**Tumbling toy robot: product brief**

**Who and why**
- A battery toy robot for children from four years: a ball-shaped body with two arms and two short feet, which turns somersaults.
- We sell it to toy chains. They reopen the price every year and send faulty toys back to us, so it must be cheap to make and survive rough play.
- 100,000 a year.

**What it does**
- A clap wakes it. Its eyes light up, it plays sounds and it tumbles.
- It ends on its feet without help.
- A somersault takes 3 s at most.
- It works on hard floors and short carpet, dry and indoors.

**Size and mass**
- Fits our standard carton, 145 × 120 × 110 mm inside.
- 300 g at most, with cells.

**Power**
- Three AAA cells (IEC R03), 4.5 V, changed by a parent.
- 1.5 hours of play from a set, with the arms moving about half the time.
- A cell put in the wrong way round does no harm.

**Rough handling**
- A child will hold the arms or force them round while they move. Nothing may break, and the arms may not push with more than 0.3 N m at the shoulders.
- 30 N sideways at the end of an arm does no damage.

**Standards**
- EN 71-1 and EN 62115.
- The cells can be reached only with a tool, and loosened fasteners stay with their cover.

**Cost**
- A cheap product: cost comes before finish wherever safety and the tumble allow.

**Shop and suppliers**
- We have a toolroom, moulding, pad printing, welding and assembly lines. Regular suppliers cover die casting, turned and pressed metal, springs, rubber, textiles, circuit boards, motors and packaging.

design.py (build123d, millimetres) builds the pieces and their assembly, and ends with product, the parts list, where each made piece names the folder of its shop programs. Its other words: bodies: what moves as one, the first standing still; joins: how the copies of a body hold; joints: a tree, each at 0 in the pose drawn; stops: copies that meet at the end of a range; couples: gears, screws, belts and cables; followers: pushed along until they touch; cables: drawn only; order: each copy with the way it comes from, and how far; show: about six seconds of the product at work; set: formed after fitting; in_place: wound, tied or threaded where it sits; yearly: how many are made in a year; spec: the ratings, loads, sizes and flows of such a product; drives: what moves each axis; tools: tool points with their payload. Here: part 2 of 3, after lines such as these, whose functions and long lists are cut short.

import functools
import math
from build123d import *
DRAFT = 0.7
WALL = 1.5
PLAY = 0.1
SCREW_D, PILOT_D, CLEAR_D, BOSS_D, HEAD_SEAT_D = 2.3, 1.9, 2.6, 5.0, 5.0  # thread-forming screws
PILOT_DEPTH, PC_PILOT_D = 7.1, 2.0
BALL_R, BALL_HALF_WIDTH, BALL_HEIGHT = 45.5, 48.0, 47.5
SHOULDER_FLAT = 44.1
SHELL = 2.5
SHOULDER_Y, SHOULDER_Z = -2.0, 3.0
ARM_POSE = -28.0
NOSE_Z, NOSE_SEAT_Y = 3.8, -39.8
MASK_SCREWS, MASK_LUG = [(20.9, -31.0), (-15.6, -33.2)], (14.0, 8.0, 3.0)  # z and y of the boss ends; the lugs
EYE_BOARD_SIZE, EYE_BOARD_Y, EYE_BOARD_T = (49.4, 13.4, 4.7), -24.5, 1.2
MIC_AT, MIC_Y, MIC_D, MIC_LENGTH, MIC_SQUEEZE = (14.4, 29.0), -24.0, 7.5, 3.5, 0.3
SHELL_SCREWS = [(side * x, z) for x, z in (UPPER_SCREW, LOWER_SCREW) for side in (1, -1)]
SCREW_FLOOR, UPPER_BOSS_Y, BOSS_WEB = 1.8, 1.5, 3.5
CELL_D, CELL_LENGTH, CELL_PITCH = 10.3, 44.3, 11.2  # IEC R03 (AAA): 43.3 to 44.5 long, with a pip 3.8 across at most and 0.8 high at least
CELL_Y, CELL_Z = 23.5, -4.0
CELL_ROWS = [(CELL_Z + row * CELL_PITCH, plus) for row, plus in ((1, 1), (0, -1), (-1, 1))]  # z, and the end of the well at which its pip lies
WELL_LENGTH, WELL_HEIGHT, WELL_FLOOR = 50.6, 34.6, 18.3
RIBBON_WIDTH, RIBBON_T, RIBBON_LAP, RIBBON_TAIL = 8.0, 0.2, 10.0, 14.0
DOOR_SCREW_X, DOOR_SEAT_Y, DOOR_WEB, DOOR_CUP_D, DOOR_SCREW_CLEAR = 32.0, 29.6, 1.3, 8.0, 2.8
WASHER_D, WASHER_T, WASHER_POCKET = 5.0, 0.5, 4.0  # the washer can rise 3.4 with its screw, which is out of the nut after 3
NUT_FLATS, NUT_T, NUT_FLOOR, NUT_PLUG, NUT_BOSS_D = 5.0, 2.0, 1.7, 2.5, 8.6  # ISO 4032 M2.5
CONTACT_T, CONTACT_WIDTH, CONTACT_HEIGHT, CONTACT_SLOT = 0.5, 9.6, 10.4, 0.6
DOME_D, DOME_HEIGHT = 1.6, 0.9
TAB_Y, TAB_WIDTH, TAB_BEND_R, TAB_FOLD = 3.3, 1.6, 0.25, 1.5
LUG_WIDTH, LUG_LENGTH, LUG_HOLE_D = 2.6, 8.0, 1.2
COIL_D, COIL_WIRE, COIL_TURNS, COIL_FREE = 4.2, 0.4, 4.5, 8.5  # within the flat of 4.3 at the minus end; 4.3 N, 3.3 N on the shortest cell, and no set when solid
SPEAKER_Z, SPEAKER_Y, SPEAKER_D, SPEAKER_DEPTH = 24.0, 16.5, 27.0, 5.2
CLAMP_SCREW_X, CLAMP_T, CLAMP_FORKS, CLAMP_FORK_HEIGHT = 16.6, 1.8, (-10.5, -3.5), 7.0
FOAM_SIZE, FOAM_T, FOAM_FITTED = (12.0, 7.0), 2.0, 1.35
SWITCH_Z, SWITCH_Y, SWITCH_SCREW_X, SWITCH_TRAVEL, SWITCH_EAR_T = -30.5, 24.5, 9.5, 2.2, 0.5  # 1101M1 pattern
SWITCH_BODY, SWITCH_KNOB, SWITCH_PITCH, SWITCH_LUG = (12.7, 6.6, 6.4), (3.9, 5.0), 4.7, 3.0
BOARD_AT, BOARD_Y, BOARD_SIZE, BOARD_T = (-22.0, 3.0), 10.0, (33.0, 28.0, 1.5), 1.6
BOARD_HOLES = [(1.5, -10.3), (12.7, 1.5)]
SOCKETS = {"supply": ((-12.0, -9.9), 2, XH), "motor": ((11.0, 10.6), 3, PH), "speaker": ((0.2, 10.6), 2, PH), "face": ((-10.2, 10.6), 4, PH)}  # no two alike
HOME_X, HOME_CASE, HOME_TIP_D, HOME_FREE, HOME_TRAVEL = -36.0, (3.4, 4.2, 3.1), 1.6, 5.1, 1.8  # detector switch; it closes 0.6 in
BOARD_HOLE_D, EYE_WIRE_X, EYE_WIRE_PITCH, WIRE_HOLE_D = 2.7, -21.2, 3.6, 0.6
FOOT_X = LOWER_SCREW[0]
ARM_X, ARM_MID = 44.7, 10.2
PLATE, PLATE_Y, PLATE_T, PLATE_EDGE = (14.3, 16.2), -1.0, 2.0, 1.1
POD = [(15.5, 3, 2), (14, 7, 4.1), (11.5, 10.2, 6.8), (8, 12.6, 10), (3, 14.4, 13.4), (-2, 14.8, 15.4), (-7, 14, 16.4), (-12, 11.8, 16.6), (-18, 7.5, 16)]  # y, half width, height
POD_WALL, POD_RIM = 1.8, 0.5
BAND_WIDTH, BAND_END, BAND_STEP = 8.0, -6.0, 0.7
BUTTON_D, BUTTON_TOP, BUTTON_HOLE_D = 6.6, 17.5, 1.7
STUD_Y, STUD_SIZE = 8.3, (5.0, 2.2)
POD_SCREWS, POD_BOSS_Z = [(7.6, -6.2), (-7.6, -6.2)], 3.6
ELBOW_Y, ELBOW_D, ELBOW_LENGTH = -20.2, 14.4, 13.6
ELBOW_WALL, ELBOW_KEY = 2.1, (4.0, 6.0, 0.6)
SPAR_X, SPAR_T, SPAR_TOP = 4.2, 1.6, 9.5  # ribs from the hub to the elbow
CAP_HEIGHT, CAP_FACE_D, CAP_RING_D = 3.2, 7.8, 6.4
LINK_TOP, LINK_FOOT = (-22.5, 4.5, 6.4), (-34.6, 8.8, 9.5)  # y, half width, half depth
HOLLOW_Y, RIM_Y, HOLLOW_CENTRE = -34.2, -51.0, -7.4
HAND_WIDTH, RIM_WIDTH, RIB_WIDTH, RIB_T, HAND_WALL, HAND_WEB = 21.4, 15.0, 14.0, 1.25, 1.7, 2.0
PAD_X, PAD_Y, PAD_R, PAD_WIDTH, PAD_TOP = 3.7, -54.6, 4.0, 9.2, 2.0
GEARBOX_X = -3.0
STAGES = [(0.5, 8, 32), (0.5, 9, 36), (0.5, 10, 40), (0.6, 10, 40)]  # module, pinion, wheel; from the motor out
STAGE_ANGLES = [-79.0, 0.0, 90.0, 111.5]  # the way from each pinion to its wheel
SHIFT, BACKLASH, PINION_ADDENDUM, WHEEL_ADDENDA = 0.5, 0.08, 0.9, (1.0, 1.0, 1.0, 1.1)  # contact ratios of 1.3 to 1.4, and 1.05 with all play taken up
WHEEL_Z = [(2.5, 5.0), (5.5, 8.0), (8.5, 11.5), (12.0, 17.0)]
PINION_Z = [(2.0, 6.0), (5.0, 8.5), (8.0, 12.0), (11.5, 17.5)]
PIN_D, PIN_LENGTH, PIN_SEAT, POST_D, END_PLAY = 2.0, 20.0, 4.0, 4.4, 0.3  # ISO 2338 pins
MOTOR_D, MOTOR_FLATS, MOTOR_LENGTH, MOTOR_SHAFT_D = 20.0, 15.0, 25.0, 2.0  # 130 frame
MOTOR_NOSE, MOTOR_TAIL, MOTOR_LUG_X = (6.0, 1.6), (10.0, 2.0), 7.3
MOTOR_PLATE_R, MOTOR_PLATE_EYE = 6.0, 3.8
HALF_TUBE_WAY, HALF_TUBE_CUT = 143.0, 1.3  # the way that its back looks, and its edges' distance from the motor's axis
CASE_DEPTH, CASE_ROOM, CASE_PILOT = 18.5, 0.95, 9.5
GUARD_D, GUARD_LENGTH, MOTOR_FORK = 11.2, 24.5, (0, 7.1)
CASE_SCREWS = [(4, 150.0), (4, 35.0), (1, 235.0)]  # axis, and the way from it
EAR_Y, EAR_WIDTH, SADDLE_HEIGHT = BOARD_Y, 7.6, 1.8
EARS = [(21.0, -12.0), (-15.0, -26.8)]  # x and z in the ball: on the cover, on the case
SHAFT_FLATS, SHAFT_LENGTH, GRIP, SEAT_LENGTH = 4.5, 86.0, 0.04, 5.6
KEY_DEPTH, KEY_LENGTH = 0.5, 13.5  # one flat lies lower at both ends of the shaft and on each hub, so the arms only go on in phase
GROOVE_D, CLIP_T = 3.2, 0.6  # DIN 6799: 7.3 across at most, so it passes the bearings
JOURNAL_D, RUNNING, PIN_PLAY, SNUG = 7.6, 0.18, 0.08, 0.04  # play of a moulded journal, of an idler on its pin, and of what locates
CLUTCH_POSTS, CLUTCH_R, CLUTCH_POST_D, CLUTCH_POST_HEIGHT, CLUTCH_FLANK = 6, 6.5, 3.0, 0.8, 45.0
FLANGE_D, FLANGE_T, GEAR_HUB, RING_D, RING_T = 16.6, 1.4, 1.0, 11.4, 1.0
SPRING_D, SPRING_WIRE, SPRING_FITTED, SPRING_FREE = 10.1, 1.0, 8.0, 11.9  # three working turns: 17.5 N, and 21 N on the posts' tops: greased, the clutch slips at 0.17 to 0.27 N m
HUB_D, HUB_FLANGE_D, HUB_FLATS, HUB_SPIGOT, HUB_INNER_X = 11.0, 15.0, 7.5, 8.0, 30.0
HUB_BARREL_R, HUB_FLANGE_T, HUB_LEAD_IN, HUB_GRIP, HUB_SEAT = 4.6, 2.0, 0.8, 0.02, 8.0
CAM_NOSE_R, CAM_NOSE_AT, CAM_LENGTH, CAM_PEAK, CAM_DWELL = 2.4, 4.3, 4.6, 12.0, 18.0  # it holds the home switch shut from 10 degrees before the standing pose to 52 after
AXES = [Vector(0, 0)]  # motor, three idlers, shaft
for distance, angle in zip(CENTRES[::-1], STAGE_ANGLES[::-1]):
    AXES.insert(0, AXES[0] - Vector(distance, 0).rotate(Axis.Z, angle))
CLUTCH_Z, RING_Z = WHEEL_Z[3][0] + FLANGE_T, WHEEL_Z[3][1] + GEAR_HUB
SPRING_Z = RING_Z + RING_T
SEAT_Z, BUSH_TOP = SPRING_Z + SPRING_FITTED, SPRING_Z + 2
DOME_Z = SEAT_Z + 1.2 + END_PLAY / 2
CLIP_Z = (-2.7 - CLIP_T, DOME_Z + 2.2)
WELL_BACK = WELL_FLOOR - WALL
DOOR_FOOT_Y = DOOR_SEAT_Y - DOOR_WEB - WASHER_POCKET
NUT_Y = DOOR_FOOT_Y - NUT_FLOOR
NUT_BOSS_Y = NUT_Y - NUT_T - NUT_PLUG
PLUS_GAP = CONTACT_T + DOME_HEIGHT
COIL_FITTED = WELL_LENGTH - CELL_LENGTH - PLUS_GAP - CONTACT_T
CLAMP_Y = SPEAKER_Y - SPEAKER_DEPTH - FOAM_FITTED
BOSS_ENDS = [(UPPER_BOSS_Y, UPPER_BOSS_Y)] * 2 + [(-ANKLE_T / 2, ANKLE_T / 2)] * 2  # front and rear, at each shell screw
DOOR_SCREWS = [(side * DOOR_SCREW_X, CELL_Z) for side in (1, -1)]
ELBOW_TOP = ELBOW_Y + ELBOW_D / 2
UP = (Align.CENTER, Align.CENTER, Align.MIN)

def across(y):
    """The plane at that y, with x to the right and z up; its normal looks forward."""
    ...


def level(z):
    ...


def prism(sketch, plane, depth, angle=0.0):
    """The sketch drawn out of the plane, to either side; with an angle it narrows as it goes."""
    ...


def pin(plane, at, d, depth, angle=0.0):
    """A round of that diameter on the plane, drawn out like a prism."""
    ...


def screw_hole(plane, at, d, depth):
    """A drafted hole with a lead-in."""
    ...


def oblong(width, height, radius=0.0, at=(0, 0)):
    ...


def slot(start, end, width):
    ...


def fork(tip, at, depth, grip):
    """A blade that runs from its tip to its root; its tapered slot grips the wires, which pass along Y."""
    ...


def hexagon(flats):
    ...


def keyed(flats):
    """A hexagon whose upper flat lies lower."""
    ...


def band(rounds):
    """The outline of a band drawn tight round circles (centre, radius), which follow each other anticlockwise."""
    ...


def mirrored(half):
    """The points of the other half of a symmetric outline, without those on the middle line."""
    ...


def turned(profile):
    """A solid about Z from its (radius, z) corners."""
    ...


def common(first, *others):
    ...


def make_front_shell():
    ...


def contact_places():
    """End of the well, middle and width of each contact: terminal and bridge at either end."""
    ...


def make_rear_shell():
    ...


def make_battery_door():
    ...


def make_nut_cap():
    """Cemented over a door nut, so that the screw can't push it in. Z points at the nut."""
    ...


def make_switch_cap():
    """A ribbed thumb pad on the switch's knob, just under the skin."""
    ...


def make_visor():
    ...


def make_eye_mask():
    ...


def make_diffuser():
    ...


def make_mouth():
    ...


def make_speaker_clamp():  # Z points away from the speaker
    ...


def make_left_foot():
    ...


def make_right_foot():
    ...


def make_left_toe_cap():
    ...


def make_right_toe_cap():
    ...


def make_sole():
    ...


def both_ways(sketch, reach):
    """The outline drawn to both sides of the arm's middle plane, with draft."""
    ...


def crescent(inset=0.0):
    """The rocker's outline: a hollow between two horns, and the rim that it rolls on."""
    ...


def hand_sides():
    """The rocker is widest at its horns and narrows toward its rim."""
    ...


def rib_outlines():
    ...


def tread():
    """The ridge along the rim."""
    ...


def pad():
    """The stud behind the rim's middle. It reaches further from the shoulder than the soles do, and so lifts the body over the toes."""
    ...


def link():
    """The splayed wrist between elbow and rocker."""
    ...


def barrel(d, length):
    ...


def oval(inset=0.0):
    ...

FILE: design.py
@functools.cache
def make_left_arm():
    web = HAND_WEB / 2
    with BuildSketch() as wrist:
        slope = (LINK_FOOT[1] - LINK_TOP[1]) / (LINK_TOP[0] - LINK_FOOT[0])
        ends = [(LINK_TOP[1] + slope * (LINK_TOP[0] - y) - WALL, y) for y in (ELBOW_Y - ELBOW_D / 2 + 0.2, HOLLOW_Y + 1.0)]
        Polygon(*mirrored(ends)[::-1], *ends[::-1], align=None)
        fillet(wrist.vertices(), 0.5)
    with BuildPart() as arm:
        # Rocker: a web in the middle, ribs on both sides
        add(common(both_ways(crescent(), HAND_WIDTH / 2 + 1), hand_sides()))
        add([tread(), link()])
        add(pad())
        ribs = [both_ways(outline, RIB_WIDTH / 2) for outline in rib_outlines()]
        for way in (1, -1):
            add(prism(crescent(HAND_WALL), level(ARM_MID + way * web), way * HAND_WIDTH, -DRAFT).cut(*ribs), mode=Mode.SUBTRACT)
        # Shoulder plate, and the neck down to the elbow
        add([level(0) * oval(0.6), level(PLATE_EDGE) * oval()])
        loft()
        add(prism(oval(), level(PLATE_EDGE), PLATE_T - PLATE_EDGE))
        neck = prism(oblong(20, 4.0, at=(0, ELBOW_TOP - 2)), level(PLATE_EDGE), ARM_MID - PLATE_EDGE, 0.5)
        add(common(barrel(ELBOW_D, 18) + neck, both_ways(oblong(ELBOW_LENGTH, 30, at=(0, ELBOW_Y)), 12)))
        # The elbow is cored from the body's side, with a shallow keyway for each cap
        add(elbow_core(), mode=Mode.SUBTRACT)
        for way in (1, -1):
            add(prism(wrist.sketch, level(ARM_MID + way * web), way * 12, -DRAFT), mode=Mode.SUBTRACT)
        # Socket for the hub, two spars from there to the elbow, seats for the pod's screws
        add(pin(level(PLATE_T), (0, 0), HUB_FLATS + 4.5, HUB_SPIGOT + WALL - PLATE_T, DRAFT))
        add([prism(slot((x, ELBOW_TOP - 0.5), (x, 0), SPAR_T), level(PLATE_T), SPAR_TOP - PLATE_T, 0.5) for x in (SPAR_X, -SPAR_X)])
        add([pin(level(PLATE_T), at, HEAD_SEAT_D + 2, POD_BOSS_Z - PLATE_T) for at in POD_SCREWS])
        add(plate_pockets(), mode=Mode.SUBTRACT)
        add([pin(level(0), at, CLEAR_D, 10) for at in POD_SCREWS + [(0, 0)]], mode=Mode.SUBTRACT)
    return arm.part


def make_right_arm():
    with BuildPart() as arm:
        mirror(make_left_arm(), about=Plane.YZ)
    return arm.part


def plate_pockets():
    socket = prism(keyed(HUB_FLATS + 1.5 * PLAY), level(0), HUB_SPIGOT, 0.5) + pin(level(0), (0, 0), HUB_FLATS + 1.6, 0.7, 45)
    return [socket, *(pin(level(0), at, HEAD_SEAT_D - 0.2, POD_BOSS_Z - WALL) for at in POD_SCREWS)]


def arch(width, crown):
    """A round-topped, drafted tunnel along the elbow, open toward the body."""
    left, right, flare = ELBOW_Y - width / 2, ELBOW_Y + width / 2, 0.13
    with BuildPart() as tunnel:
        with BuildSketch(Plane.YZ):
            with BuildLine():
                ThreePointArc((left, crown), (ELBOW_Y, crown + width / 2), (right, crown))
                Polyline((right, crown), (right + flare, -2), (left - flare, -2), (left, crown))
            make_face()
        extrude(amount=ELBOW_LENGTH / 2 + 1, both=True)
    return tunnel.part


def elbow_core():
    room = common(arch(ELBOW_D - 2 * WALL - 0.2, ARM_MID), prism(oblong(ELBOW_LENGTH - 2 * ELBOW_WALL + 0.2, 30, at=(0, ELBOW_Y)), level(-2), 20, 0.5))
    between = prism(oblong(ELBOW_LENGTH - 2 * (ELBOW_KEY[2] + PLAY), 30, at=(0, ELBOW_Y)), level(ARM_MID + 4), -20, 0.5)
    return [room, *(arch(ELBOW_KEY[0] + 2 * PLAY, ARM_MID + (ELBOW_KEY[1] - ELBOW_KEY[0]) / 2) - between).solids()]


@functools.cache
def dome(height=0.0):
    """The pod's surface, raised by height."""
    with BuildPart() as body:
        for n, (y, width, top) in enumerate(POD):
            with BuildSketch(across(y + height * (1 - n / 3) * (n < 3))):
                Ellipse(top + height, width + height, rotation=-90)
        loft()
    return body.part


def make_pod():
    with BuildPart() as pod:
        add(dome())
        add(common(dome(BAND_STEP), prism(slot((0, BAND_END + BAND_WIDTH / 2), (0, 20), BAND_WIDTH), level(0), 25)))
        add(common(dome(BAND_STEP + 0.5), prism(oblong(*STUD_SIZE, 1.0, (0, STUD_Y)), level(0), 25)))
        add(pod_sides(), mode=Mode.INTERSECT)
        with BuildPart() as button:
            add(pin(level(BUTTON_TOP - 3.5), (0, 0), BUTTON_D, 3.5, 3))
            fillet(button.edges().sort_by(Axis.Z)[-1], 1.5)
        add(pod_room(), mode=Mode.SUBTRACT)
        add(pin(level(BUTTON_TOP), (0, 0), BUTTON_HOLE_D, -1.2), mode=Mode.SUBTRACT)
        add(elbow_notch(), mode=Mode.SUBTRACT)
        add([common(pin(level(POD_BOSS_Z), at, BOSS_D - 0.4, 15, -0.5), dome(-POD_WALL / 2)) for at in POD_SCREWS])
        add([screw_hole(level(POD_BOSS_Z), at, PILOT_D, PILOT_DEPTH) for at in POD_SCREWS], mode=Mode.SUBTRACT)
    return pod.part


def pod_sides(wall=0.0):
    """The drafted oval that trims the dome, and leaves a facet at each side."""
    with BuildPart() as body:
        add([level(PLATE_T - wall) * oval(POD_RIM + wall), level(25) * oval(POD_RIM + wall + 0.5)])
        loft()
    return body.part


def pod_room():
    """The inside, closed by a wall toward the elbow."""
    return common(dome(-POD_WALL), pod_sides(1.3), prism(oblong(40, 40, at=(0, ELBOW_TOP + WALL + 20)), level(0), 20, 0.5))


def elbow_notch():
    with BuildPart() as notch:
        add(barrel(ELBOW_D + 2 * PLAY, 40))
        add(prism(oblong(40, 20, at=(0, ELBOW_TOP + PLAY - 9.97)), level(ARM_MID + 0.5), -12, -0.5))
        add(prism(oblong(2 * SPAR_X + SPAR_T + 0.3, 6, at=(0, ELBOW_TOP)), level(SPAR_TOP + 0.3), -SPAR_TOP, -0.5))  # for the spars
    return notch.part


def make_elbow_cap():
    with BuildPart() as cap:
        add(turned([(0, 0), (ELBOW_D / 2, 0), (ELBOW_D / 2 - 0.05, 0.5), (CAP_FACE_D / 2, CAP_HEIGHT), (0, CAP_HEIGHT)]))
        # A ring and two curved seams on its face
        with BuildSketch(level(CAP_HEIGHT)):
            Circle(CAP_RING_D / 2)
            Circle(CAP_RING_D / 2 - 0.45, mode=Mode.SUBTRACT)
            for turn in (55, 235):
                with BuildLine(mode=Mode.PRIVATE):
                    seam = ThreePointArc(*(Vector(x, y).rotate(Axis.Z, turn) for x, y in ((2, -2.2), (0.8, 0), (2, 2.2))))
                SlotArc(seam, 0.4)
        extrude(amount=-0.25, mode=Mode.SUBTRACT)
        add(prism(slot(*[(0, way * (ELBOW_KEY[1] - ELBOW_KEY[0]) / 2) for way in (1, -1)], ELBOW_KEY[0]), level(0), -ELBOW_KEY[2]))
        add(prism(slot((0, -1), (0, 1), 1.8), level(-ELBOW_KEY[2]), 2.0), mode=Mode.SUBTRACT)
    return cap.part




def teeth(module, count, shift, addendum, thinned=0.0):
    """An involute gear of 20 degrees, with its first tooth on the X axis."""
    pressure = math.radians(20)
    pitch = module * count / 2
    base, root, tip = pitch * math.cos(pressure), pitch + module * (shift - 1.25), pitch + module * (shift + addendum)
    thickness = module * (math.pi / 2 + 2 * shift * math.tan(pressure)) - thinned

    def flank(radius, tooth, way):
        roll = math.acos(min(base / radius, 1))
        angle = thickness / 2 / pitch + math.tan(pressure) - pressure - math.tan(roll) + roll
        return Vector(radius, 0).rotate(Axis.Z, tooth * 360 / count + way * math.degrees(angle))

    foot = max(base, root)
    with BuildSketch() as gear:
        with BuildLine():
            for tooth in range(count):
                for way in (-1, 1):
                    ThreePointArc([flank(radius, tooth, way) for radius in (foot, 0.55 * foot + 0.45 * tip, tip)])
                    if root < foot:
                        Line(flank(root, tooth, way), flank(foot, tooth, way))
                Line(flank(tip, tooth, -1), flank(tip, tooth, 1))
                Line(flank(root, tooth, 1), flank(root, tooth + 1, -1))
        make_face()
    return gear.sketch


def pinion(stage):
    (module, count, _), (low, high) = STAGES[stage], PINION_Z[stage]
    return prism(teeth(module, count, SHIFT, PINION_ADDENDUM), level(low), high - low)


def wheel(stage):
    (module, _, count), (low, high) = STAGES[stage], WHEEL_Z[stage]
    return prism(teeth(module, count, -SHIFT, WHEEL_ADDENDA[stage], BACKLASH), level(low), high - low)


def wheel_radius(stage):
    module, _, count = STAGES[stage]
    return module * (count / 2 + WHEEL_ADDENDA[stage] - SHIFT)


def make_motor_pinion():
    low, high = PINION_Z[0]
    with BuildPart() as gear:
        add(pinion(0))
        add(pin(level(low), (0, 0), MOTOR_SHAFT_D - GRIP, high - low), mode=Mode.SUBTRACT)  # pressed on the 130 motor's knurled shaft
        add(pin(level(low), (0, 0), MOTOR_SHAFT_D + 0.3, 0.3, 45), mode=Mode.SUBTRACT)
    return gear.part


def idler(stage):
    """A wheel with the next stage's pinion on it, free on its pin."""
    low, high = WHEEL_Z[stage]
    with BuildPart() as gear:
        add([wheel(stage), pinion(stage + 1)])
        add(turned([(2.6, low), (wheel_radius(stage) - 2.5, low), (wheel_radius(stage) - 2.7, high - WALL), (2.8, high - WALL)]), mode=Mode.SUBTRACT)
        add(pin(level(low), (0, 0), PIN_D + PIN_PLAY, 12), mode=Mode.SUBTRACT)
        add(pin(level(low), (0, 0), PIN_D + 0.7, 0.4, 45), mode=Mode.SUBTRACT)
    return gear.part


def make_first_idler():
    return idler(0)


def make_second_idler():
    return idler(1)


def make_third_idler():
    return idler(2)


def clutch_posts(d, height):
    return [pin(level(CLUTCH_Z), Vector(CLUTCH_R, 0).rotate(Axis.Z, n * 360 / CLUTCH_POSTS), d, height, CLUTCH_FLANK) for n in range(CLUTCH_POSTS)]


def make_output_gear():
    """The spring holds it on the bush's posts, which centre it; under overload it rides up off them and turns on the bush."""
    (low, high), flange, hub = WHEEL_Z[3], FLANGE_D / 2, RING_D / 2
    with BuildPart() as gear:
        add([wheel(3), pin(level(high), (0, 0), RING_D, GEAR_HUB, 2)])
        add(pin(level(low), (0, 0), FLANGE_D + 0.8, FLANGE_T, 2), mode=Mode.SUBTRACT)
        add(turned([(hub, high), (hub + 0.1, CLUTCH_Z + 2.2), (flange + 0.4, CLUTCH_Z + 2.2), (flange + 0.5, high)]), mode=Mode.SUBTRACT)
        add(clutch_posts(CLUTCH_POST_D + 0.04, CLUTCH_POST_HEIGHT + 0.2), mode=Mode.SUBTRACT)
        add(pin(level(low), (0, 0), JOURNAL_D + RUNNING, RING_Z - low), mode=Mode.SUBTRACT)
        add(pin(level(CLUTCH_Z), (0, 0), JOURNAL_D + 0.8, 0.4, 45), mode=Mode.SUBTRACT)
    return gear.part


def shaft_bore(low, high, section=hexagon, play=SNUG, seat=SEAT_LENGTH):
    """A bore that takes the shaft: a straight seat at the top, and draft from there down to a lead-in."""
    flats, foot = SHAFT_FLATS + play, max(high - seat, low)
    bore = prism(section(flats), level(foot), high - foot) + pin(level(low), (0, 0), flats + 1.3, 1.2, 45)
    return bore + prism(section(flats), level(foot), low - foot, -0.5) if foot > low else bore


def make_thrust_ring():
    """Keeps the spring's end from digging into the slipping gear."""
    with BuildPart() as ring:
        add(pin(level(RING_Z), (0, 0), RING_D, RING_T, 2))
        add(pin(level(RING_Z), (0, 0), JOURNAL_D + 2 * PLAY, RING_T), mode=Mode.SUBTRACT)
    return ring.part


def make_clutch_spring():
    with BuildPart() as spring:
        Cylinder(SPRING_D / 2, SPRING_FITTED, align=UP)
        Cylinder(SPRING_D / 2 - SPRING_WIRE, SPRING_FITTED, align=UP, mode=Mode.SUBTRACT)
    return spring.part


def make_gear_bush():
    """Runs in the case and drives the shaft; its flange carries the clutch's posts."""
    r, low, seat, high = JOURNAL_D / 2, CLIP_Z[0] + CLIP_T, WHEEL_Z[3][0], BUSH_TOP
    with BuildPart() as bush:
        add(turned([(0, low), (r - 0.3, low), (r, low + 0.3), (r, END_PLAY / 2), (r + 0.6, END_PLAY / 2), (r + 0.72, seat), (FLANGE_D / 2, seat), (FLANGE_D / 2 - 0.05, CLUTCH_Z),
                    (r, CLUTCH_Z), (r, RING_Z), (r - 0.04, high - 0.8), (r - 0.25, high), (0, high)]))
        add(clutch_posts(CLUTCH_POST_D, CLUTCH_POST_HEIGHT))
        add(shaft_bore(low, high), mode=Mode.SUBTRACT)
    return bush.part


def make_spring_bush():
    """Seats and guides the clutch spring, keeps the gear bush against its clip, and runs in the cover."""
    r, low, flange, high = JOURNAL_D / 2, BUSH_TOP + 2 * PLAY, DOME_Z - END_PLAY / 2, CLIP_Z[1]
    with BuildPart() as bush:
        add(turned([(0, low), (r - 0.2, low), (r, SEAT_Z), (RING_D / 2, SEAT_Z), (RING_D / 2 - 0.05, flange), (r, flange), (r, high - 0.3), (r - 0.3, high), (0, high)]))
        add(shaft_bore(low, high), mode=Mode.SUBTRACT)
    return bush.part


GROOVES = [GEARBOX_X + CLIP_Z[0] - 0.05, GEARBOX_X + CLIP_Z[1]]  # where each begins, from the shaft's middle
GROOVE_WIDTH, SHAFT_CHAMFER = CLIP_T + 0.05, 0.6


def make_shaft():
    end, r = SHAFT_LENGTH / 2, SHAFT_FLATS / math.sqrt(3) + 0.1
    with BuildPart() as shaft:
        add(prism(hexagon(SHAFT_FLATS), level(-end), SHAFT_LENGTH))
        add(turned([(0, -end), (r - SHAFT_CHAMFER, -end), (r, SHAFT_CHAMFER - end), (r, end - SHAFT_CHAMFER), (r - SHAFT_CHAMFER, end), (0, end)]), mode=Mode.INTERSECT)
        for z in GROOVES:
            add(turned([(GROOVE_D / 2, z), (r, z), (r, z + GROOVE_WIDTH), (GROOVE_D / 2, z + GROOVE_WIDTH)]), mode=Mode.SUBTRACT)
        for way in (1, -1):
            add(prism(oblong(2 * r, 2, at=(0, SHAFT_FLATS / 2 - KEY_DEPTH + 1)), level(way * end), -way * KEY_LENGTH), mode=Mode.SUBTRACT)
    return shaft.part


HUB_FLANGE = SHOULDER_FLAT - SHELL - 0.4 - ARM_X  # its outer face, from the arm's plate


def make_hub():
    """Joins shaft and arm. It is pressed on the shaft and runs in the shells' seam, which its flange can't pass. Z is as on the arm."""
    inner, floor, rim, back = HUB_INNER_X - ARM_X, SHAFT_LENGTH / 2 - ARM_X, HUB_FLANGE_D / 2, HUB_FLANGE - HUB_FLANGE_T
    nose = [(Vector(CAM_NOSE_AT, 0).rotate(Axis.Z, 180 + ARM_POSE + CAM_PEAK + angle), CAM_NOSE_R) for angle in (0, CAM_DWELL)]
    with BuildPart() as hub:
        add(turned([(0, inner), (HUB_BARREL_R - 0.2, inner), (HUB_BARREL_R - 0.1, back), (rim - 0.05, back), (rim, HUB_FLANGE - HUB_LEAD_IN),
                    (rim - HUB_LEAD_IN, HUB_FLANGE), (HUB_D / 2, HUB_FLANGE), (HUB_D / 2, 0), (0, 0)]))
        add(prism(band([(Vector(0, 0), HUB_BARREL_R), *nose]), level(back), -CAM_LENGTH, 0.5))  # works the home switch on the right
        add(common(prism(keyed(HUB_FLATS), level(0), HUB_SPIGOT), pin(level(HUB_SPIGOT), (0, 0), HUB_FLATS - 1.3, -HUB_SPIGOT, -45)))
        add(shaft_bore(inner, floor, keyed, -HUB_GRIP, HUB_SEAT), mode=Mode.SUBTRACT)
        add(screw_hole(level(HUB_SPIGOT), (0, 0), PILOT_D, floor - HUB_SPIGOT), mode=Mode.SUBTRACT)
    return hub.part


CASE_RADII = [MOTOR_D / 2 + 1.0, *(wheel_radius(stage) + CASE_ROOM for stage in range(4))]
CASE_BOSSES = [AXES[n] + Vector(CASE_RADII[n] + 2.6, 0).rotate(Axis.Z, angle) for n, angle in CASE_SCREWS]
IDLER_Z = [(WHEEL_Z[stage][0], PINION_Z[stage + 1][1]) for stage in range(3)]
POST_FEET = [POST_D + 2 * (low - END_PLAY / 2) * math.tan(math.radians(1)) for low, high in IDLER_Z]
PLATE_BORES = [(AXES[0], MOTOR_NOSE[0] + SNUG), (AXES[1], POST_FEET[0] - 0.07), (AXES[3], POST_FEET[2] + 2 * PLAY)]


def case_outline(by=0.0):
    """A band drawn tight round the motor and the wheels."""
    return band([(centre, radius + by) for centre, radius in zip(AXES, CASE_RADII)])


def motor_outline(by=0.0, at=(0, 0)):
    with BuildSketch() as shape:
        with Locations(at):
            Circle(MOTOR_D / 2 + by)
            Rectangle(2 * MOTOR_D, MOTOR_FLATS + 2 * by, mode=Mode.INTERSECT)
    return shape.sketch


def ear(at, root):
    """A lug with an open slot for a screw, standing out from the gearbox's face at root. Two cheeks and a stop on its back take the shell's boss."""
    reach, face, middle = at[0] - GEARBOX_X - root, EAR_Y - SHOULDER_Y + 0.07, at[1] - SHOULDER_Z
    way, seat, top = math.copysign(1, reach), BOSS_D / 2 + SNUG, face + SADDLE_HEIGHT
    side = [(face - WALL - 0.14, EAR_WIDTH / 2), (top, EAR_WIDTH / 2), (top, seat + 0.5), (top - 0.7, seat), (face, seat)]
    with BuildSketch() as channel:
        Polygon(*[(x, middle - y) for x, y in side], *[(x, middle + y) for x, y in side[::-1]], align=None)
    with BuildPart() as lug:
        add(prism(channel.sketch, level(root), reach + way * 2.4, 0.5))
        add(prism(oblong(SADDLE_HEIGHT, 1.2, at=(face + SADDLE_HEIGHT / 2 - 0.4, middle)), level(root), reach - way * (seat + PLAY), 0.5))
        add(prism(slot((middle, root + reach), (middle, root + reach + way * 5), CLEAR_D), Plane.YZ, 30), mode=Mode.SUBTRACT)
    return lug.part


def guard_bore():
    """Begins behind the gear bush's bearing, and clears the E-clip."""
    return pin(level(CLIP_Z[0] + CLIP_T + 0.2), (0, 0), JOURNAL_D + 0.6, -GUARD_LENGTH, -0.5)


def make_gear_case():
    motor = AXES[0]
    with BuildPart() as case:
        add(prism(case_outline(WALL), level(CASE_DEPTH), -CASE_DEPTH - WALL, 0.5))
        add([pin(level(CASE_DEPTH), at, BOSS_D + 0.2, -CASE_DEPTH - WALL, 0.5) for at in CASE_BOSSES])
        add(prism(motor_outline(WALL + 0.45, motor), level(-WALL), -MOTOR_LENGTH, DRAFT))
        # A tube keeps the wires off the bare shaft, and a fork relieves the motor's lugs
        add(pin(level(-WALL), (0, 0), GUARD_D, -GUARD_LENGTH, 0.5) - guard_bore())
        add(fork(level(-MOTOR_LENGTH - WALL - 3.5), motor + Vector(MOTOR_FORK), 3.5, 3.0))
        add(ear(EARS[1], -WALL))
        add(prism(case_outline(), level(CASE_DEPTH), -CASE_DEPTH, 0.5), mode=Mode.SUBTRACT)
        add([pin(level(low - END_PLAY / 2), at, POST_D, END_PLAY / 2 - low, -1) for at, (low, high) in zip(AXES[1:], IDLER_Z)])
        # Seat for the 130 motor, with a window for its tail and lugs
        add(prism(motor_outline(PLAY, motor), level(-MOTOR_LENGTH), MOTOR_LENGTH + 1, -DRAFT), mode=Mode.SUBTRACT)
        add(pin(level(-MOTOR_LENGTH), motor, MOTOR_TAIL[0] + 2 * PLAY, -2), mode=Mode.SUBTRACT)
        add(prism(oblong(2 * MOTOR_LUG_X + 2.4, 3.6, 0.8, motor), level(-MOTOR_LENGTH), -2), mode=Mode.SUBTRACT)
        add(pin(level(0), (0, 0), JOURNAL_D + RUNNING, -3), mode=Mode.SUBTRACT)
        add(pin(level(0), (0, 0), JOURNAL_D + 0.5, -0.3, 45), mode=Mode.SUBTRACT)
        add([pin(level(0), at, PIN_D - GRIP, PIN_SEAT) + pin(level(PIN_SEAT), at, PIN_D + 0.3, 6, -0.5) for at in AXES[1:4]], mode=Mode.SUBTRACT)
        add([screw_hole(level(CASE_DEPTH), at, PILOT_D, -CASE_PILOT) for at in CASE_BOSSES], mode=Mode.SUBTRACT)
        add([pin(level(-WALL), at, CLEAR_D - 0.2, CASE_DEPTH + WALL - CASE_PILOT, 0.5) for at in CASE_BOSSES], mode=Mode.SUBTRACT)
    return case.part


def make_motor_plate():
    """Holds the motor's nose in a closed bore. It is pressed on the first idler's post, and the third idler's keeps it from turning."""
    with BuildPart() as plate:
        add(prism(band([(AXES[0], MOTOR_PLATE_R), (AXES[1], MOTOR_PLATE_EYE), (AXES[3], MOTOR_PLATE_EYE)]), level(0), MOTOR_NOSE[1], 2))
        for at, d in PLATE_BORES:
            add([pin(level(0), at, d, MOTOR_NOSE[1]), pin(level(0), at, d + 0.6, 0.4, 45)], mode=Mode.SUBTRACT)
    return plate.part


def dome_room(wall=0.0):
    """The room for the clutch under the cover's dome; with a wall, the dome itself."""
    return pin(level(CASE_DEPTH), (0, 0), RING_D + 2.2 + 2 * wall, DOME_Z + 1.3 * wall - CASE_DEPTH, DRAFT)


def make_gear_cover():
    motor, top = AXES[0], CASE_DEPTH + WALL
    with BuildPart() as cover:
        add(prism(case_outline(WALL), level(CASE_DEPTH), WALL, 2))
        add([pin(level(CASE_DEPTH), at, BOSS_D + 0.2, WALL, 2) for at in CASE_BOSSES])
        # A lip locates it in the case, clear of the output gear
        lip = prism(case_outline(-PLAY) - case_outline(-PLAY - 1.0), level(CASE_DEPTH), -1.5)
        add(lip - pin(level(0), (0, 0), 2 * CASE_RADII[4] + 3, CASE_DEPTH))
        # Dome over the clutch
        add(dome_room(WALL))
        add(dome_room(), mode=Mode.SUBTRACT)
        add(pin(level(DOME_Z), (0, 0), JOURNAL_D + RUNNING, 3) + pin(level(DOME_Z), (0, 0), JOURNAL_D + 0.8, 0.4, 45), mode=Mode.SUBTRACT)
        # Seats for the pins
        for at, (low, high) in zip(AXES[1:], IDLER_Z):
            add(pin(level(high + END_PLAY / 2), at, 3.9, CASE_DEPTH - high, -0.5))
            add(pin(level(top), at, 4.4, PIN_LENGTH + 1.5 - top, 2))
            add(pin(level(PIN_LENGTH + END_PLAY), at, PIN_D + 0.02, high - PIN_LENGTH - END_PLAY, -0.5) + pin(level(high), at, PIN_D + 0.9, 0.4, 45), mode=Mode.SUBTRACT)
        # A half tube holds the motor and its plate down; its edges stand clear of the first and third idlers' teeth
        foot, height = level(MOTOR_NOSE[1]), CASE_DEPTH - MOTOR_NOSE[1]
        tube = pin(foot, motor, MOTOR_NOSE[0] + 3.2, height, -0.5) - pin(foot, motor, MOTOR_NOSE[0] + 0.8, height, 0.5)
        add(common(tube, prism(Pos(motor) * Rot(0, 0, HALF_TUBE_WAY) * oblong(8, 14, at=(HALF_TUBE_CUT + 4, 0)), foot, height, -0.5)))
        add(ear(EARS[0], top))
        add([pin(level(CASE_DEPTH), at, CLEAR_D, WALL) for at in CASE_BOSSES], mode=Mode.SUBTRACT)
    return cover.part


# Battery contacts: X rises from the well's floor, Z points at the cell

CONTACT_AXIS, LUG_EYE = CELL_Y - WELL_FLOOR, LUG_WIDTH / 2 - LUG_LENGTH
TAB_STRAIGHT = WALL + PLAY - TAB_BEND_R
TAB_LENGTH = TAB_STRAIGHT + math.pi / 2 * (TAB_BEND_R + CONTACT_T / 2) + TAB_FOLD
BRIDGE_DOMES = (-CELL_PITCH / 2, CELL_PITCH / 2)


def contact_outline(domes, lug, tab=TAB_LENGTH):
    """Corners of the blank: x, y and radius."""
    half, inner, outer = CONTACT_WIDTH / 2 + domes[-1], TAB_Y - TAB_WIDTH / 2, TAB_Y + TAB_WIDTH / 2
    side = [(-LUG_LENGTH, LUG_WIDTH / 2, 0.8), (0, LUG_WIDTH / 2, 0.25)] * lug
    side += [(0, inner, 0.25), (-tab, inner, 0), (-tab, outer, 0), (0, outer, 0.25), (0, half, 0.4), (CONTACT_HEIGHT, half, 1.5)]
    return [(x, -y, r) for x, y, r in side] + side[::-1]


def contact(domes, lug, folded=True):
    """A plate with a dome for each cell: a pip bears on it, or a spring is soldered round it. Two tabs are folded over behind the well's floor."""
    corners, base = contact_outline(domes, lug, TAB_STRAIGHT if folded else TAB_LENGTH), DOME_D + 2 * DOME_HEIGHT
    with BuildPart() as plate:
        with BuildSketch() as blank:
            Polygon(*[(x, y) for x, y, r in corners], align=None)
            for x, y, r in corners:
                if r:
                    fillet(blank.vertices().sort_by_distance((x, y))[0], r)
            if lug:
                with Locations((LUG_EYE, 0)):
                    Circle(LUG_HOLE_D / 2, mode=Mode.SUBTRACT)
        extrude(amount=CONTACT_T)
        add([pin(level(CONTACT_T), (CONTACT_AXIS, y), base, DOME_HEIGHT, 45) for y in domes])
        add([pin(level(0), (CONTACT_AXIS, y), base, DOME_HEIGHT, 45) for y in domes], mode=Mode.SUBTRACT)
        for y in (TAB_Y, -TAB_Y) * folded:
            with BuildSketch(Plane.XZ.offset(-y)):
                with BuildLine():
                    arcs = [CenterArc((-TAB_STRAIGHT, -TAB_BEND_R), radius, 90, 90) for radius in (TAB_BEND_R, TAB_BEND_R + CONTACT_T)]
                    Polyline(arcs[0] @ 1, arcs[0] @ 1 - (0, TAB_FOLD), arcs[1] @ 1 - (0, TAB_FOLD), arcs[1] @ 1)
                    Line(arcs[0] @ 0, arcs[1] @ 0)
                make_face()
            extrude(amount=TAB_WIDTH / 2, both=True)
    return plate.part


def make_contact_bridge():
    return contact(BRIDGE_DOMES, False)


def make_contact_terminal():
    return contact((0,), True)


def make_contact_spring():
    return sleeve(COIL_D, COIL_D - 2 * COIL_WIRE, COIL_FITTED)


# Boards

EYE_WIRES = [(EYE_WIRE_X, way * EYE_WIRE_PITCH / 2) for way in (1, -1)]
HOME_AT = (HOME_X - BOARD_AT[0], SHOULDER_Z - BOARD_AT[1])


def socket_pins(name):
    _, poles, (pitch, *_) = SOCKETS[name]
    return [(n - (poles - 1) / 2) * pitch for n in range(poles)]


def make_main_board():
    with BuildPart() as board:
        with BuildSketch():
            RectangleRounded(*BOARD_SIZE)
            with Locations(BOARD_HOLES):
                Circle(BOARD_HOLE_D / 2, mode=Mode.SUBTRACT)
            for name, ((x, y), _, series) in SOCKETS.items():
                with Locations([(x + dx, y) for dx in socket_pins(name)]):
                    Circle(series[-1] / 2, mode=Mode.SUBTRACT)
        extrude(amount=BOARD_T)
    return board.part


def make_eye_board():
    with BuildPart() as board:
        with BuildSketch():
            RectangleRounded(*EYE_BOARD_SIZE)
            Circle(BOARD_HOLE_D / 2, mode=Mode.SUBTRACT)
            with Locations(EYE_WIRES):
                Circle(WIRE_HOLE_D / 2, mode=Mode.SUBTRACT)
        extrude(amount=EYE_BOARD_T)
    return board.part

# Bought parts


def make_motor():
    with BuildPart() as motor:
        add(prism(motor_outline(), level(0), -MOTOR_LENGTH))
        add([pin(level(0), (0, 0), *MOTOR_NOSE), pin(level(-MOTOR_LENGTH), (0, 0), MOTOR_TAIL[0], -MOTOR_TAIL[1])])
        add([prism(oblong(0.4, 2.0, at=(x, 0)), level(-MOTOR_LENGTH), -4) for x in (MOTOR_LUG_X, -MOTOR_LUG_X)])
        add(pin(level(MOTOR_NOSE[1]), (0, 0), MOTOR_SHAFT_D + 0.04, -MOTOR_LENGTH - MOTOR_NOSE[1]), mode=Mode.SUBTRACT)
        add(pin(level(-3), (0, 0), 12.6, -17.2), mode=Mode.SUBTRACT)
    return motor.part


def make_motor_rotor():  # the shaft's knurl of 2.15 isn't drawn
    with BuildPart() as rotor:
        add(pin(level(0.2 - MOTOR_LENGTH), (0, 0), MOTOR_SHAFT_D, MOTOR_LENGTH + 9.3))
        add(pin(level(-3.1), (0, 0), 12.0, -17.0))
    return rotor.part


SPEAKER_LUGS, MIC_PINS = [(-2.5, 10.0), (2.5, 10.0)], (-1.0, 1.0)


def make_speaker():
    r = SPEAKER_D / 2
    with BuildPart() as speaker:
        add(turned([(0, 1.4), (5, 1.2), (r - 1.5, 0.4), (r - 1.5, 0), (r, 0), (r, 2.2), (r - 2, 2.2), (7, 3.2), (7, SPEAKER_DEPTH), (0, SPEAKER_DEPTH)]))
        add([prism(oblong(2.2, 2.2, at=at), level(2), 1.4) for at in SPEAKER_LUGS])
    return speaker.part


def make_microphone():
    with BuildPart() as mic:
        Cylinder(MIC_D / 2, MIC_LENGTH, align=UP)
        chamfer(mic.edges().sort_by(Axis.Z)[0], 0.3)
        add([pin(level(MIC_LENGTH), (x, 0), 0.5, 2) for x in MIC_PINS])
    return mic.part


def make_switch():  # its face is at z = 0
    (length, width, depth), knob = SWITCH_BODY, SWITCH_KNOB[0]
    with BuildPart() as switch:
        add(prism(slot((-SWITCH_SCREW_X, 0), (SWITCH_SCREW_X, 0), 4.8), level(0), -SWITCH_EAR_T))
        add(prism(oblong(length, width), level(0), -depth))
        add([prism(oblong(0.8, 2.0, at=(x, 0)), level(-depth), -SWITCH_LUG) for x in (-SWITCH_PITCH, 0, SWITCH_PITCH)])
        add(prism(oblong(knob + SWITCH_TRAVEL, knob + 0.1), level(0), -1), mode=Mode.SUBTRACT)
        add(prism(oblong(knob + 3 + SWITCH_TRAVEL, knob + 0.1), level(-1), -2), mode=Mode.SUBTRACT)
        add([pin(level(0), (x, 0), 2.2, -1) for x in (SWITCH_SCREW_X, -SWITCH_SCREW_X)], mode=Mode.SUBTRACT)
    return switch.part


def make_switch_slider():
    knob, height = SWITCH_KNOB
    with BuildPart() as slider:
        add(prism(oblong(knob, knob), level(-1.05), height + 1.05))
        add(prism(oblong(knob + 3, knob), level(-1.05), -1.9))
    return slider.part


def make_home_switch():  # it stands on the board
    width, length, height = HOME_CASE
    with BuildPart() as switch:
        add(prism(oblong(width, length), level(0), height))
        add(pin(level(height), (0, 0), HOME_TIP_D + 0.06, -0.4), mode=Mode.SUBTRACT)
        add(pin(level(height - 0.4), (0, 0), HOME_TIP_D + 0.86, -HOME_TRAVEL - 0.5), mode=Mode.SUBTRACT)
    return switch.part


def make_home_plunger():  # placed on the switch it is fully out
    collar = HOME_CASE[2] - 0.4
    with BuildPart() as plunger:
        add(pin(level(collar), (0, 0), HOME_TIP_D + 0.8, -0.5))
        add(pin(level(collar), (0, 0), HOME_TIP_D, HOME_FREE - HOME_TIP_D / 2 - collar))
        with Locations((0, 0, HOME_FREE - HOME_TIP_D / 2)):
            Sphere(HOME_TIP_D / 2)
    return plunger.part


def socket_outline(name, by=0.0):
    pins, (_, ends, width, *_) = socket_pins(name), SOCKETS[name][2]
    return pins[-1] - pins[0] + ends + 2 * by, width + 2 * by


def make_socket(name):
    _, _, width, height, _, _ = SOCKETS[name][2]
    with BuildPart() as socket:
        add(prism(oblong(*socket_outline(name), at=(0, -0.55)), level(0), height))
        add(prism(oblong(*socket_outline(name, -0.55), at=(0, -0.55)), level(1.2), height), mode=Mode.SUBTRACT)
        add(prism(oblong(1.1, 1.0, at=(0, width / 2 - 0.75)), level(2), height), mode=Mode.SUBTRACT)
        add([prism(oblong(0.5, 0.5, at=(x, 0)), level(-3.2), 8.2) for x in socket_pins(name)])
    return socket.part


def make_plug(name):  # its friction latch is drawn as a tight fit
    (_, _, width, height, top, _), (length, depth) = SOCKETS[name][2], socket_outline(name, -0.55)
    with BuildPart() as plug:
        add(prism(oblong(length + GRIP, depth, at=(0, -0.55)), level(1.2), height - 1.2))
        add(prism(oblong(1.0, 0.6, at=(0, width / 2 - 0.85)), level(2.5), height - 2.5))
        add(prism(oblong(*socket_outline(name), at=(0, -0.55)), level(height), top - height))
        add([prism(oblong(0.5, 0.5, at=(x, 0)), level(1.2), 4) for x in socket_pins(name)], mode=Mode.SUBTRACT)
    return plug.part


def make_ribbon():
    """Cemented behind the well's floor, it runs under the three cells and up the far wall; a pull on its tail lifts them out."""
    t, low, high = RIBBON_T, CELL_Z - WELL_HEIGHT / 2 + 0.8, CELL_Z + WELL_HEIGHT / 2 - 0.3
    top = WELL_FLOOR + CELL_D + RIBBON_TAIL - 5
    runs = [(WELL_BACK - t, WELL_BACK, low, low + RIBBON_LAP), (WELL_BACK - t, WELL_FLOOR, low, low + t), (WELL_FLOOR - t, WELL_FLOOR, low, high),
            (WELL_FLOOR - t, top, high - t, high), (top - t, top, high - 5, high)]
    with BuildPart() as ribbon:
        with BuildSketch(Plane.YZ):
            for y0, y1, z0, z1 in runs:
                add(oblong(y1 - y0, z1 - z0, at=((y0 + y1) / 2, (z0 + z1) / 2)))
        extrude(amount=RIBBON_WIDTH / 2, both=True)
    return ribbon.part


def make_cell():
    r, shoulder = CELL_D / 2, CELL_LENGTH - 1.2
    with BuildPart() as cell:
        add(turned([(0, 0), (r - 0.4, 0), (r, 0.5), (r, shoulder - 0.5), (r - 0.4, shoulder), (1.85, shoulder), (1.85, CELL_LENGTH), (0, CELL_LENGTH)]))
    return cell.part


def make_gear_pin():
    with BuildPart() as dowel:
        Cylinder(PIN_D / 2, PIN_LENGTH, align=UP)
        chamfer(dowel.edges().filter_by(GeomType.CIRCLE), 0.2)
    return dowel.part


def make_clip():
    with BuildPart() as clip:
        with BuildSketch():
            Circle(3.5)
            Circle(GROOVE_D / 2, mode=Mode.SUBTRACT)
            Polygon((0, -1.35), (1.2, -1.35), (4, -2.2), (4, 2.2), (1.2, 1.35), (0, 1.35), align=None, mode=Mode.SUBTRACT)
        extrude(amount=CLIP_T)
    return clip.part


def sleeve(outer, bore, length):
    with BuildPart() as tube:
        Cylinder(outer / 2, length, align=UP)
        Cylinder(bore / 2, length, align=UP, mode=Mode.SUBTRACT)
    return tube.part


def make_door_nut():
    r = NUT_FLATS / 2
    with BuildPart() as nut:
        add(prism(hexagon(NUT_FLATS), level(0), NUT_T))
        add(turned([(1.25, 0), (r, 0), (r + 0.5, 0.4), (r + 0.5, NUT_T - 0.4), (r, NUT_T), (1.25, NUT_T)]), mode=Mode.INTERSECT)
    return nut.part


def make_retaining_washer():  # its bore of 2.2 bites the door screw's thread and keeps the screw in the door; drawn at 2.5
    return sleeve(WASHER_D, 2.5, WASHER_T)


def make_foam_pad():  # drawn at its free thickness
    with BuildPart() as pad:
        add(prism(oblong(*FOAM_SIZE), level(0), -FOAM_T))
    return pad.part


def make_screw(d, length, head, height, point):
    """A pan head with a cross recess; the origin is under the head."""
    with BuildPart() as screw:
        add(turned([(0, -length), (d / 2 - point[0], -length), (d / 2, point[1] - length), (d / 2, 0), (head / 2, 0), (head / 2, 0.5 * height), (0.33 * head, height), (0, height)]))
        for width, depth in ((0.55 * head, 0.12 * head), (0.12 * head, 0.55 * head)):
            add(prism(oblong(width, depth), level(height), -0.55 * height), mode=Mode.SUBTRACT)
    return screw.part


def make_tapping_screw(d, length):
    return make_screw(d, length, 1.9 * d, 0.83 * d, (0.4 * d, 0.8 * d))


# Places

BALL = Pos(0, 0, BALL_HEIGHT)
GEARBOX = BALL * Pos(0, SHOULDER_Y, SHOULDER_Z) * Plane.YZ.offset(GEARBOX_X).location
SHAFT = GEARBOX * Rot(0, 0, ARM_POSE)
ARMS = [BALL * Pos(0, SHOULDER_Y, SHOULDER_Z) * Rot(ARM_POSE, 0, 0) * Rot(0, 0, turn) * Plane.YZ.offset(ARM_X).location for turn in (0, 180)]  # left, right
FEET = [Pos(side * FOOT_X, 0, 0) for side in (1, -1)]
TURNS = [ARM_POSE]  # of motor, idlers and shaft, so that each tooth stands in a gap
for (module, small, large), way in zip(STAGES[::-1], STAGE_ANGLES[::-1]):
    TURNS.insert(0, way - 180 / small + (way + 180 - TURNS[0]) * large / small)
GEARS = [GEARBOX * Pos(at) * Rot(0, 0, turn) for at, turn in zip(AXES, TURNS)]


def facing(way, x, y, z):
    """A place in the ball whose Z looks forward (-1) or back (1)."""
    return BALL * Plane((x, y, z), x_dir=(-way, 0, 0), z_dir=(0, way, 0)).location


def contact_place(end, z):
    return BALL * Plane((end * WELL_LENGTH / 2, WELL_FLOOR, z), x_dir=(0, 1, 0), z_dir=(-end, 0, 0)).location


MAIN_BOARD = facing(-1, BOARD_AT[0], BOARD_Y, BOARD_AT[1])
EYE_BOARD = facing(-1, 0, EYE_BOARD_Y + EYE_BOARD_T, NOSE_Z)
SOCKET_PLACES = {name: MAIN_BOARD * Pos(x, y, BOARD_T) for name, ((x, y), _, _) in SOCKETS.items()}
HOME = MAIN_BOARD * Pos(*HOME_AT, BOARD_T)
CAM_LIFT = CAM_NOSE_AT * math.cos(math.radians(CAM_PEAK)) + math.sqrt((CAM_NOSE_R + HOME_TIP_D / 2) ** 2 - (CAM_NOSE_AT * math.sin(math.radians(CAM_PEAK))) ** 2)
HOME_PRESSED = CAM_LIFT - HOME_TIP_D / 2 + HOME_FREE - (BOARD_Y - BOARD_T - SHOULDER_Y) - 0.03  # as the robot stands
SPEAKER = facing(-1, 0, SPEAKER_Y, SPEAKER_Z)
CLAMP = facing(-1, 0, CLAMP_Y, SPEAKER_Z)
SWITCH = facing(1, 0, SWITCH_Y, SWITCH_Z)
MICROPHONE = facing(1, MIC_AT[0], MIC_Y, MIC_AT[1])
TERMINALS = [contact_place(end, z) for end, z, width in contact_places()[::2]]  # plus, minus
MOTOR = GEARBOX * Pos(AXES[0])

if __name__ == "__main__":
    pod, elbow_cap, hub, sole = make_pod(), make_elbow_cap(), make_hub(), make_sole()
    bridge, terminal, coil, cell = make_contact_bridge(), make_contact_terminal(), make_contact_spring(), make_cell()
    gear_pin, clip, nut, nut_cap, washer = make_gear_pin(), make_clip(), make_door_nut(), make_nut_cap(), make_retaining_washer()
    screw, long_screw = (make_tapping_screw(SCREW_D, length) for length in (8, 10))
    switch_screw, door_screw = make_tapping_screw(2, 5), make_screw(2.5, 10, 5, 2.1, (0.3, 0.3))
    assembly = Compound(children=[
        BALL * make_rear_shell(),  # Rear shell-1
        BALL * make_front_shell(),  # Front shell-1
        BALL * make_battery_door(),  # Battery door-1
        BALL * make_visor(),  # Visor-1
        BALL * make_eye_mask(),  # Eye mask-1
        BALL * make_diffuser(),  # Diffuser-1
        BALL * make_mouth(),  # Mouth-1
        FEET[0] * make_left_foot(),  # Left foot-1
        FEET[1] * make_right_foot(),  # Right foot-1
        FEET[0] * make_left_toe_cap(),  # Left toe cap-1
        FEET[1] * make_right_toe_cap(),  # Right toe cap-1
        *[place * sole for place in FEET],  # Sole
        ARMS[0] * make_left_arm(),  # Left arm-1
        ARMS[1] * make_right_arm(),  # Right arm-1
        *[place * pod for place in ARMS],  # Pod
        *[place * Plane((way * ELBOW_LENGTH / 2, ELBOW_Y, ARM_MID), x_dir=(0, way, 0), z_dir=(way, 0, 0)).location * elbow_cap for place in ARMS for way in (1, -1)],  # Elbow cap
        *[place * hub for place in ARMS],  # Hub
        SHAFT * Pos(0, 0, -GEARBOX_X) * make_shaft(),  # Shaft-1
        *[SHAFT * Pos(0, 0, z) * clip for z in CLIP_Z],  # Clip
        SHAFT * make_gear_bush(),  # Gear bush-1
        SHAFT * make_output_gear(),  # Output gear-1
        SHAFT * make_thrust_ring(),  # Thrust ring-1
        SHAFT * Pos(0, 0, SPRING_Z) * make_clutch_spring(),  # Clutch spring-1
        SHAFT * make_spring_bush(),  # Spring bush-1
        GEARBOX * make_gear_case(),  # Gear case-1
        GEARBOX * make_gear_cover(),  # Gear cover-1
        GEARBOX * make_motor_plate(),  # Motor plate-1
        MOTOR * make_motor(),  # Motor-1
        GEARS[0] * make_motor_rotor(),  # Motor rotor-1
        GEARS[0] * make_motor_pinion(),  # Motor pinion-1
        GEARS[1] * make_first_idler(),  # First idler-1
        GEARS[2] * make_second_idler(),  # Second idler-1
        GEARS[3] * make_third_idler(),  # Third idler-1
        *[GEARBOX * Pos(at) * gear_pin for at in AXES[1:4]],  # Gear pin
        MAIN_BOARD * make_main_board(),  # Main board-1
        EYE_BOARD * make_eye_board(),  # Eye board-1
        SOCKET_PLACES["supply"] * make_socket("supply"),  # Supply socket-1
        SOCKET_PLACES["supply"] * make_plug("supply"),  # Supply plug-1
        SOCKET_PLACES["motor"] * make_socket("motor"),  # Motor socket-1
        SOCKET_PLACES["motor"] * make_plug("motor"),  # Motor plug-1
        SOCKET_PLACES["speaker"] * make_socket("speaker"),  # Speaker socket-1
        SOCKET_PLACES["speaker"] * make_plug("speaker"),  # Speaker plug-1
        SOCKET_PLACES["face"] * make_socket("face"),  # Face socket-1
        SOCKET_PLACES["face"] * make_plug("face"),  # Face plug-1
        HOME * make_home_switch(),  # Home switch-1
        HOME * Pos(0, 0, -HOME_PRESSED) * make_home_plunger(),  # Home plunger-1
        SPEAKER * make_speaker(),  # Speaker-1
        CLAMP * make_speaker_clamp(),  # Speaker clamp-1
        CLAMP * make_foam_pad(),  # Foam pad-1
        MICROPHONE * make_microphone(),  # Microphone-1
        SWITCH * make_switch(),  # Switch-1
        SWITCH * Pos(-SWITCH_TRAVEL / 2, 0, 0) * make_switch_slider(),  # Switch slider-1
        BALL * Pos(SWITCH_TRAVEL / 2, 0, 0) * make_switch_cap(),  # Switch cap-1
        *[place * terminal for place in TERMINALS],  # Contact terminal
        *[contact_place(end, z) * bridge for end, z, width in contact_places()[1::2]],  # Contact bridge
        *[contact_place(-plus, z) * Pos(CONTACT_AXIS, 0, CONTACT_T) * coil for z, plus in CELL_ROWS],  # Contact spring
        *[contact_place(plus, z) * Pos(CONTACT_AXIS, 0, PLUS_GAP + CELL_LENGTH) * Rot(180, 0, 0) * cell for z, plus in CELL_ROWS],  # Cell
        BALL * make_ribbon(),  # Ribbon-1
        *[facing(1, x, NUT_Y - NUT_T, z) * nut for x, z in DOOR_SCREWS],  # Door nut
        *[facing(1, x, NUT_BOSS_Y, z) * nut_cap for x, z in DOOR_SCREWS],  # Nut cap
        *[facing(1, x, DOOR_FOOT_Y + PLAY, z) * washer for x, z in DOOR_SCREWS],  # Retaining washer
        *[facing(1, x, DOOR_SEAT_Y, z) * door_screw for x, z in DOOR_SCREWS],  # Door screw
        *[facing(1, x, y + SCREW_FLOOR, z) * long_screw for (x, z), (_, y) in zip(SHELL_SCREWS, BOSS_ENDS)],  # Shell screw
        *[GEARBOX * Pos(at) * Pos(0, 0, CASE_DEPTH + WALL) * screw for at in CASE_BOSSES],  # Gearbox screw
        *[facing(-1, x, EAR_Y - WALL, z) * screw for x, z in EARS],  # Ear screw
        *[place * Pos(0, 0, HUB_SPIGOT + WALL) * screw for place in ARMS],  # Hub screw
        *[place * Pos(x, y, POD_BOSS_Z - WALL) * Rot(180, 0, 0) * screw for place in ARMS for x, y in POD_SCREWS],  # Pod screw
        *[facing(1, 0, y + WALL, z) * screw for z, y in MASK_SCREWS],  # Mask screw
        facing(-1, 0, NOSE_SEAT_Y, NOSE_Z) * screw,  # Nose screw-1
        *[MAIN_BOARD * Pos(x, y, BOARD_T) * screw for x, y in BOARD_HOLES],  # Board screw
        EYE_BOARD * Rot(180, 0, 0) * screw,  # Board screw-3
        *[CLAMP * Pos(side * CLAMP_SCREW_X, 0, CLAMP_T) * screw for side in (1, -1)],  # Clamp screw
        *[SWITCH * Pos(side * SWITCH_SCREW_X, 0, -SWITCH_EAR_T) * Rot(180, 0, 0) * switch_screw for side in (1, -1)],  # Switch screw
    ])


def copies(name, *numbers):
    return [f"{name}-{n}" for n in numbers]


def point(place, *at):
    return list((place * Pos(*at)).position)


def end_of(place, at, way):
    """A wire's end on a part: where, and which way it runs."""
    return ["body", point(place, *at), list(Vector(point(place, *way)) - place.position)]


def plug_end(name, pole):
    return end_of(SOCKET_PLACES[name], (socket_pins(name)[pole], 0, SOCKETS[name][2][4]), (0, 0, -1))


def wire(colour, start, route, end):
    """A stranded wire of 1 mm from one end, through points in the ball, to the other."""
    spots = [Vector(start[1]), *(Vector(point(BALL, *at)) for at in route), Vector(end[1])]
    between = [["body", list(b), list(((c - b).normalized() + (b - a).normalized()).normalized())] for a, b, c in zip(spots, spots[1:], spots[2:])]
    return {"d": 1.0, "finish": f"{colour} plastic", "through": [start, *between, end]}


def pair(colours, starts, route, socket_name, poles, apart=(1, 0, 0)):
    """Two wires side by side to one plug; at the last point they lie as its poles do."""
    ways = [apart] * (len(route) - 1) + [(1, 0, 0)]
    return [wire(colour, start, [Vector(at) + Vector(way) * side for at, way in zip(route, ways)], plug_end(socket_name, pole))
            for colour, start, side, pole in zip(colours, starts, (-1, 1), poles)]


def moulded(name, material, finish):
    return {name: {"folder": name.lower().replace(" ", "_"), "material": material, "finish": finish}}


def put(names, way=None, travel=30):
    return {"put": names if isinstance(names, list) else [names], **({"from": list(way), "travel": travel} if way else {})}


WHITE, TEAL, NATURAL, GREEN = "#eef4fa plastic", "#10aec8 plastic", "#efe9d6 plastic", "#0b2e1c plastic"
ACETAL = "acetal (POM)"
LEFT, RIGHT, FORWARD, BACKWARD, BELOW = (1, 0, 0), (-1, 0, 0), (0, -1, 0), (0, 1, 0), (0, 0, -1)
ACROSS_ARM = Vector(0, 1, 0).rotate(Axis.X, ARM_POSE)
MOTOR_UNIT = "DC motor 130 with knurled shaft, 4.5 V, 8000 rpm at 1.2 mNm, 1.2 A stalled"
SWITCH_UNIT = "miniature slide switch 1P2T with mounting ears, 1101M1 pattern, 3 A"
HOME_UNIT = "detector switch, surface mount, sprung plunger with 1.8 mm of travel, 10 mA"
CONNECTORS = {"Supply": ("B2B-XH-A", "XHP-2", "2 poles, 3 A"), "Motor": ("B3B-PH-K", "PHR-3", "3 poles, 2 A"),
              "Speaker": ("B2B-PH-K", "PHR-2", "2 poles, 2 A"), "Face": ("B4B-PH-K", "PHR-4", "4 poles, 2 A")}
CONTACTS = copies("Contact terminal", 1, 2) + copies("Contact bridge", 1, 2)
SPRUNG = list(zip(copies("Contact spring", 1, 2, 3), ("Contact bridge-2", "Contact bridge-1", "Contact terminal-2")))
PADS = {"Left arm-1": point(ARMS[0], PAD_X, PAD_Y, ARM_MID), "Right arm-1": point(ARMS[1], -PAD_X, PAD_Y, ARM_MID)}
LUG, SWITCH_EYE = (LUG_EYE, 0, CONTACT_T / 2), 1 - SWITCH_BODY[2] - SWITCH_LUG


def arm_steps(n, side, inward, outward, across_arm):
    return {"group": f"{side} arm", "steps": [
        put(f"{side.title()} arm-1"), put(f"Hub-{n}", inward, 10), put(f"Hub screw-{n}", outward), put(f"Pod-{n}", outward),
        put(copies("Pod screw", 2 * n - 1, 2 * n), inward),
        {"put": [f"Elbow cap-{2 * n - 1}"], "path": [list(across_arm * 1.5), list(Vector(outward) * 25)]},
        {"put": [f"Elbow cap-{2 * n}"], "path": [list(across_arm * -1.5), list(Vector(outward) * 25)]}]}


def foot_steps(n, side):
    return {"group": f"{side} foot", "steps": [put(f"{side.title()} foot-1"), put(f"{side.title()} toe cap-1", BACKWARD, 12), put(f"Sole-{n}", BELOW)]}


product = {
    "name": "Tumbling ball robot",
    "yearly": 100000,
    "pieces": {
        **moulded("Front shell", "ABS", WHITE), **moulded("Rear shell", "ABS", WHITE), **moulded("Battery door", "ABS", WHITE),
        **moulded("Visor", "PC", "#04301a clear plastic"), **moulded("Eye mask", "ABS", "#04200f plastic"), **moulded("Diffuser", "PC", "#5f7f6a clear plastic"),
        **moulded("Mouth", "ABS", "#f5820a plastic"), **moulded("Speaker clamp", "ABS", WHITE),
        **moulded("Switch cap", "ABS", WHITE), **moulded("Nut cap", "ABS", WHITE), **moulded("Motor plate", ACETAL, "#d8d2bc plastic"),
        **moulded("Left foot", "ABS", WHITE), **moulded("Right foot", "ABS", WHITE), **moulded("Sole", "ABS", WHITE),
        **moulded("Left toe cap", "PC", GREEN), **moulded("Right toe cap", "PC", GREEN),
        **moulded("Left arm", "ABS", TEAL), **moulded("Right arm", "ABS", TEAL), **moulded("Pod", "ABS", TEAL), **moulded("Elbow cap", "ABS", TEAL),
        **moulded("Hub", ACETAL, NATURAL), **moulded("Gear case", ACETAL, "#d8d2bc plastic"), **moulded("Gear cover", ACETAL, "#d8d2bc plastic"),
        **moulded("Motor pinion", ACETAL, NATURAL), **moulded("First idler", "PA6", NATURAL), **moulded("Second idler", ACETAL, NATURAL),
        **moulded("Third idler", "PA6", NATURAL), **moulded("Output gear", ACETAL, NATURAL), **moulded("Thrust ring", "PA6", NATURAL),
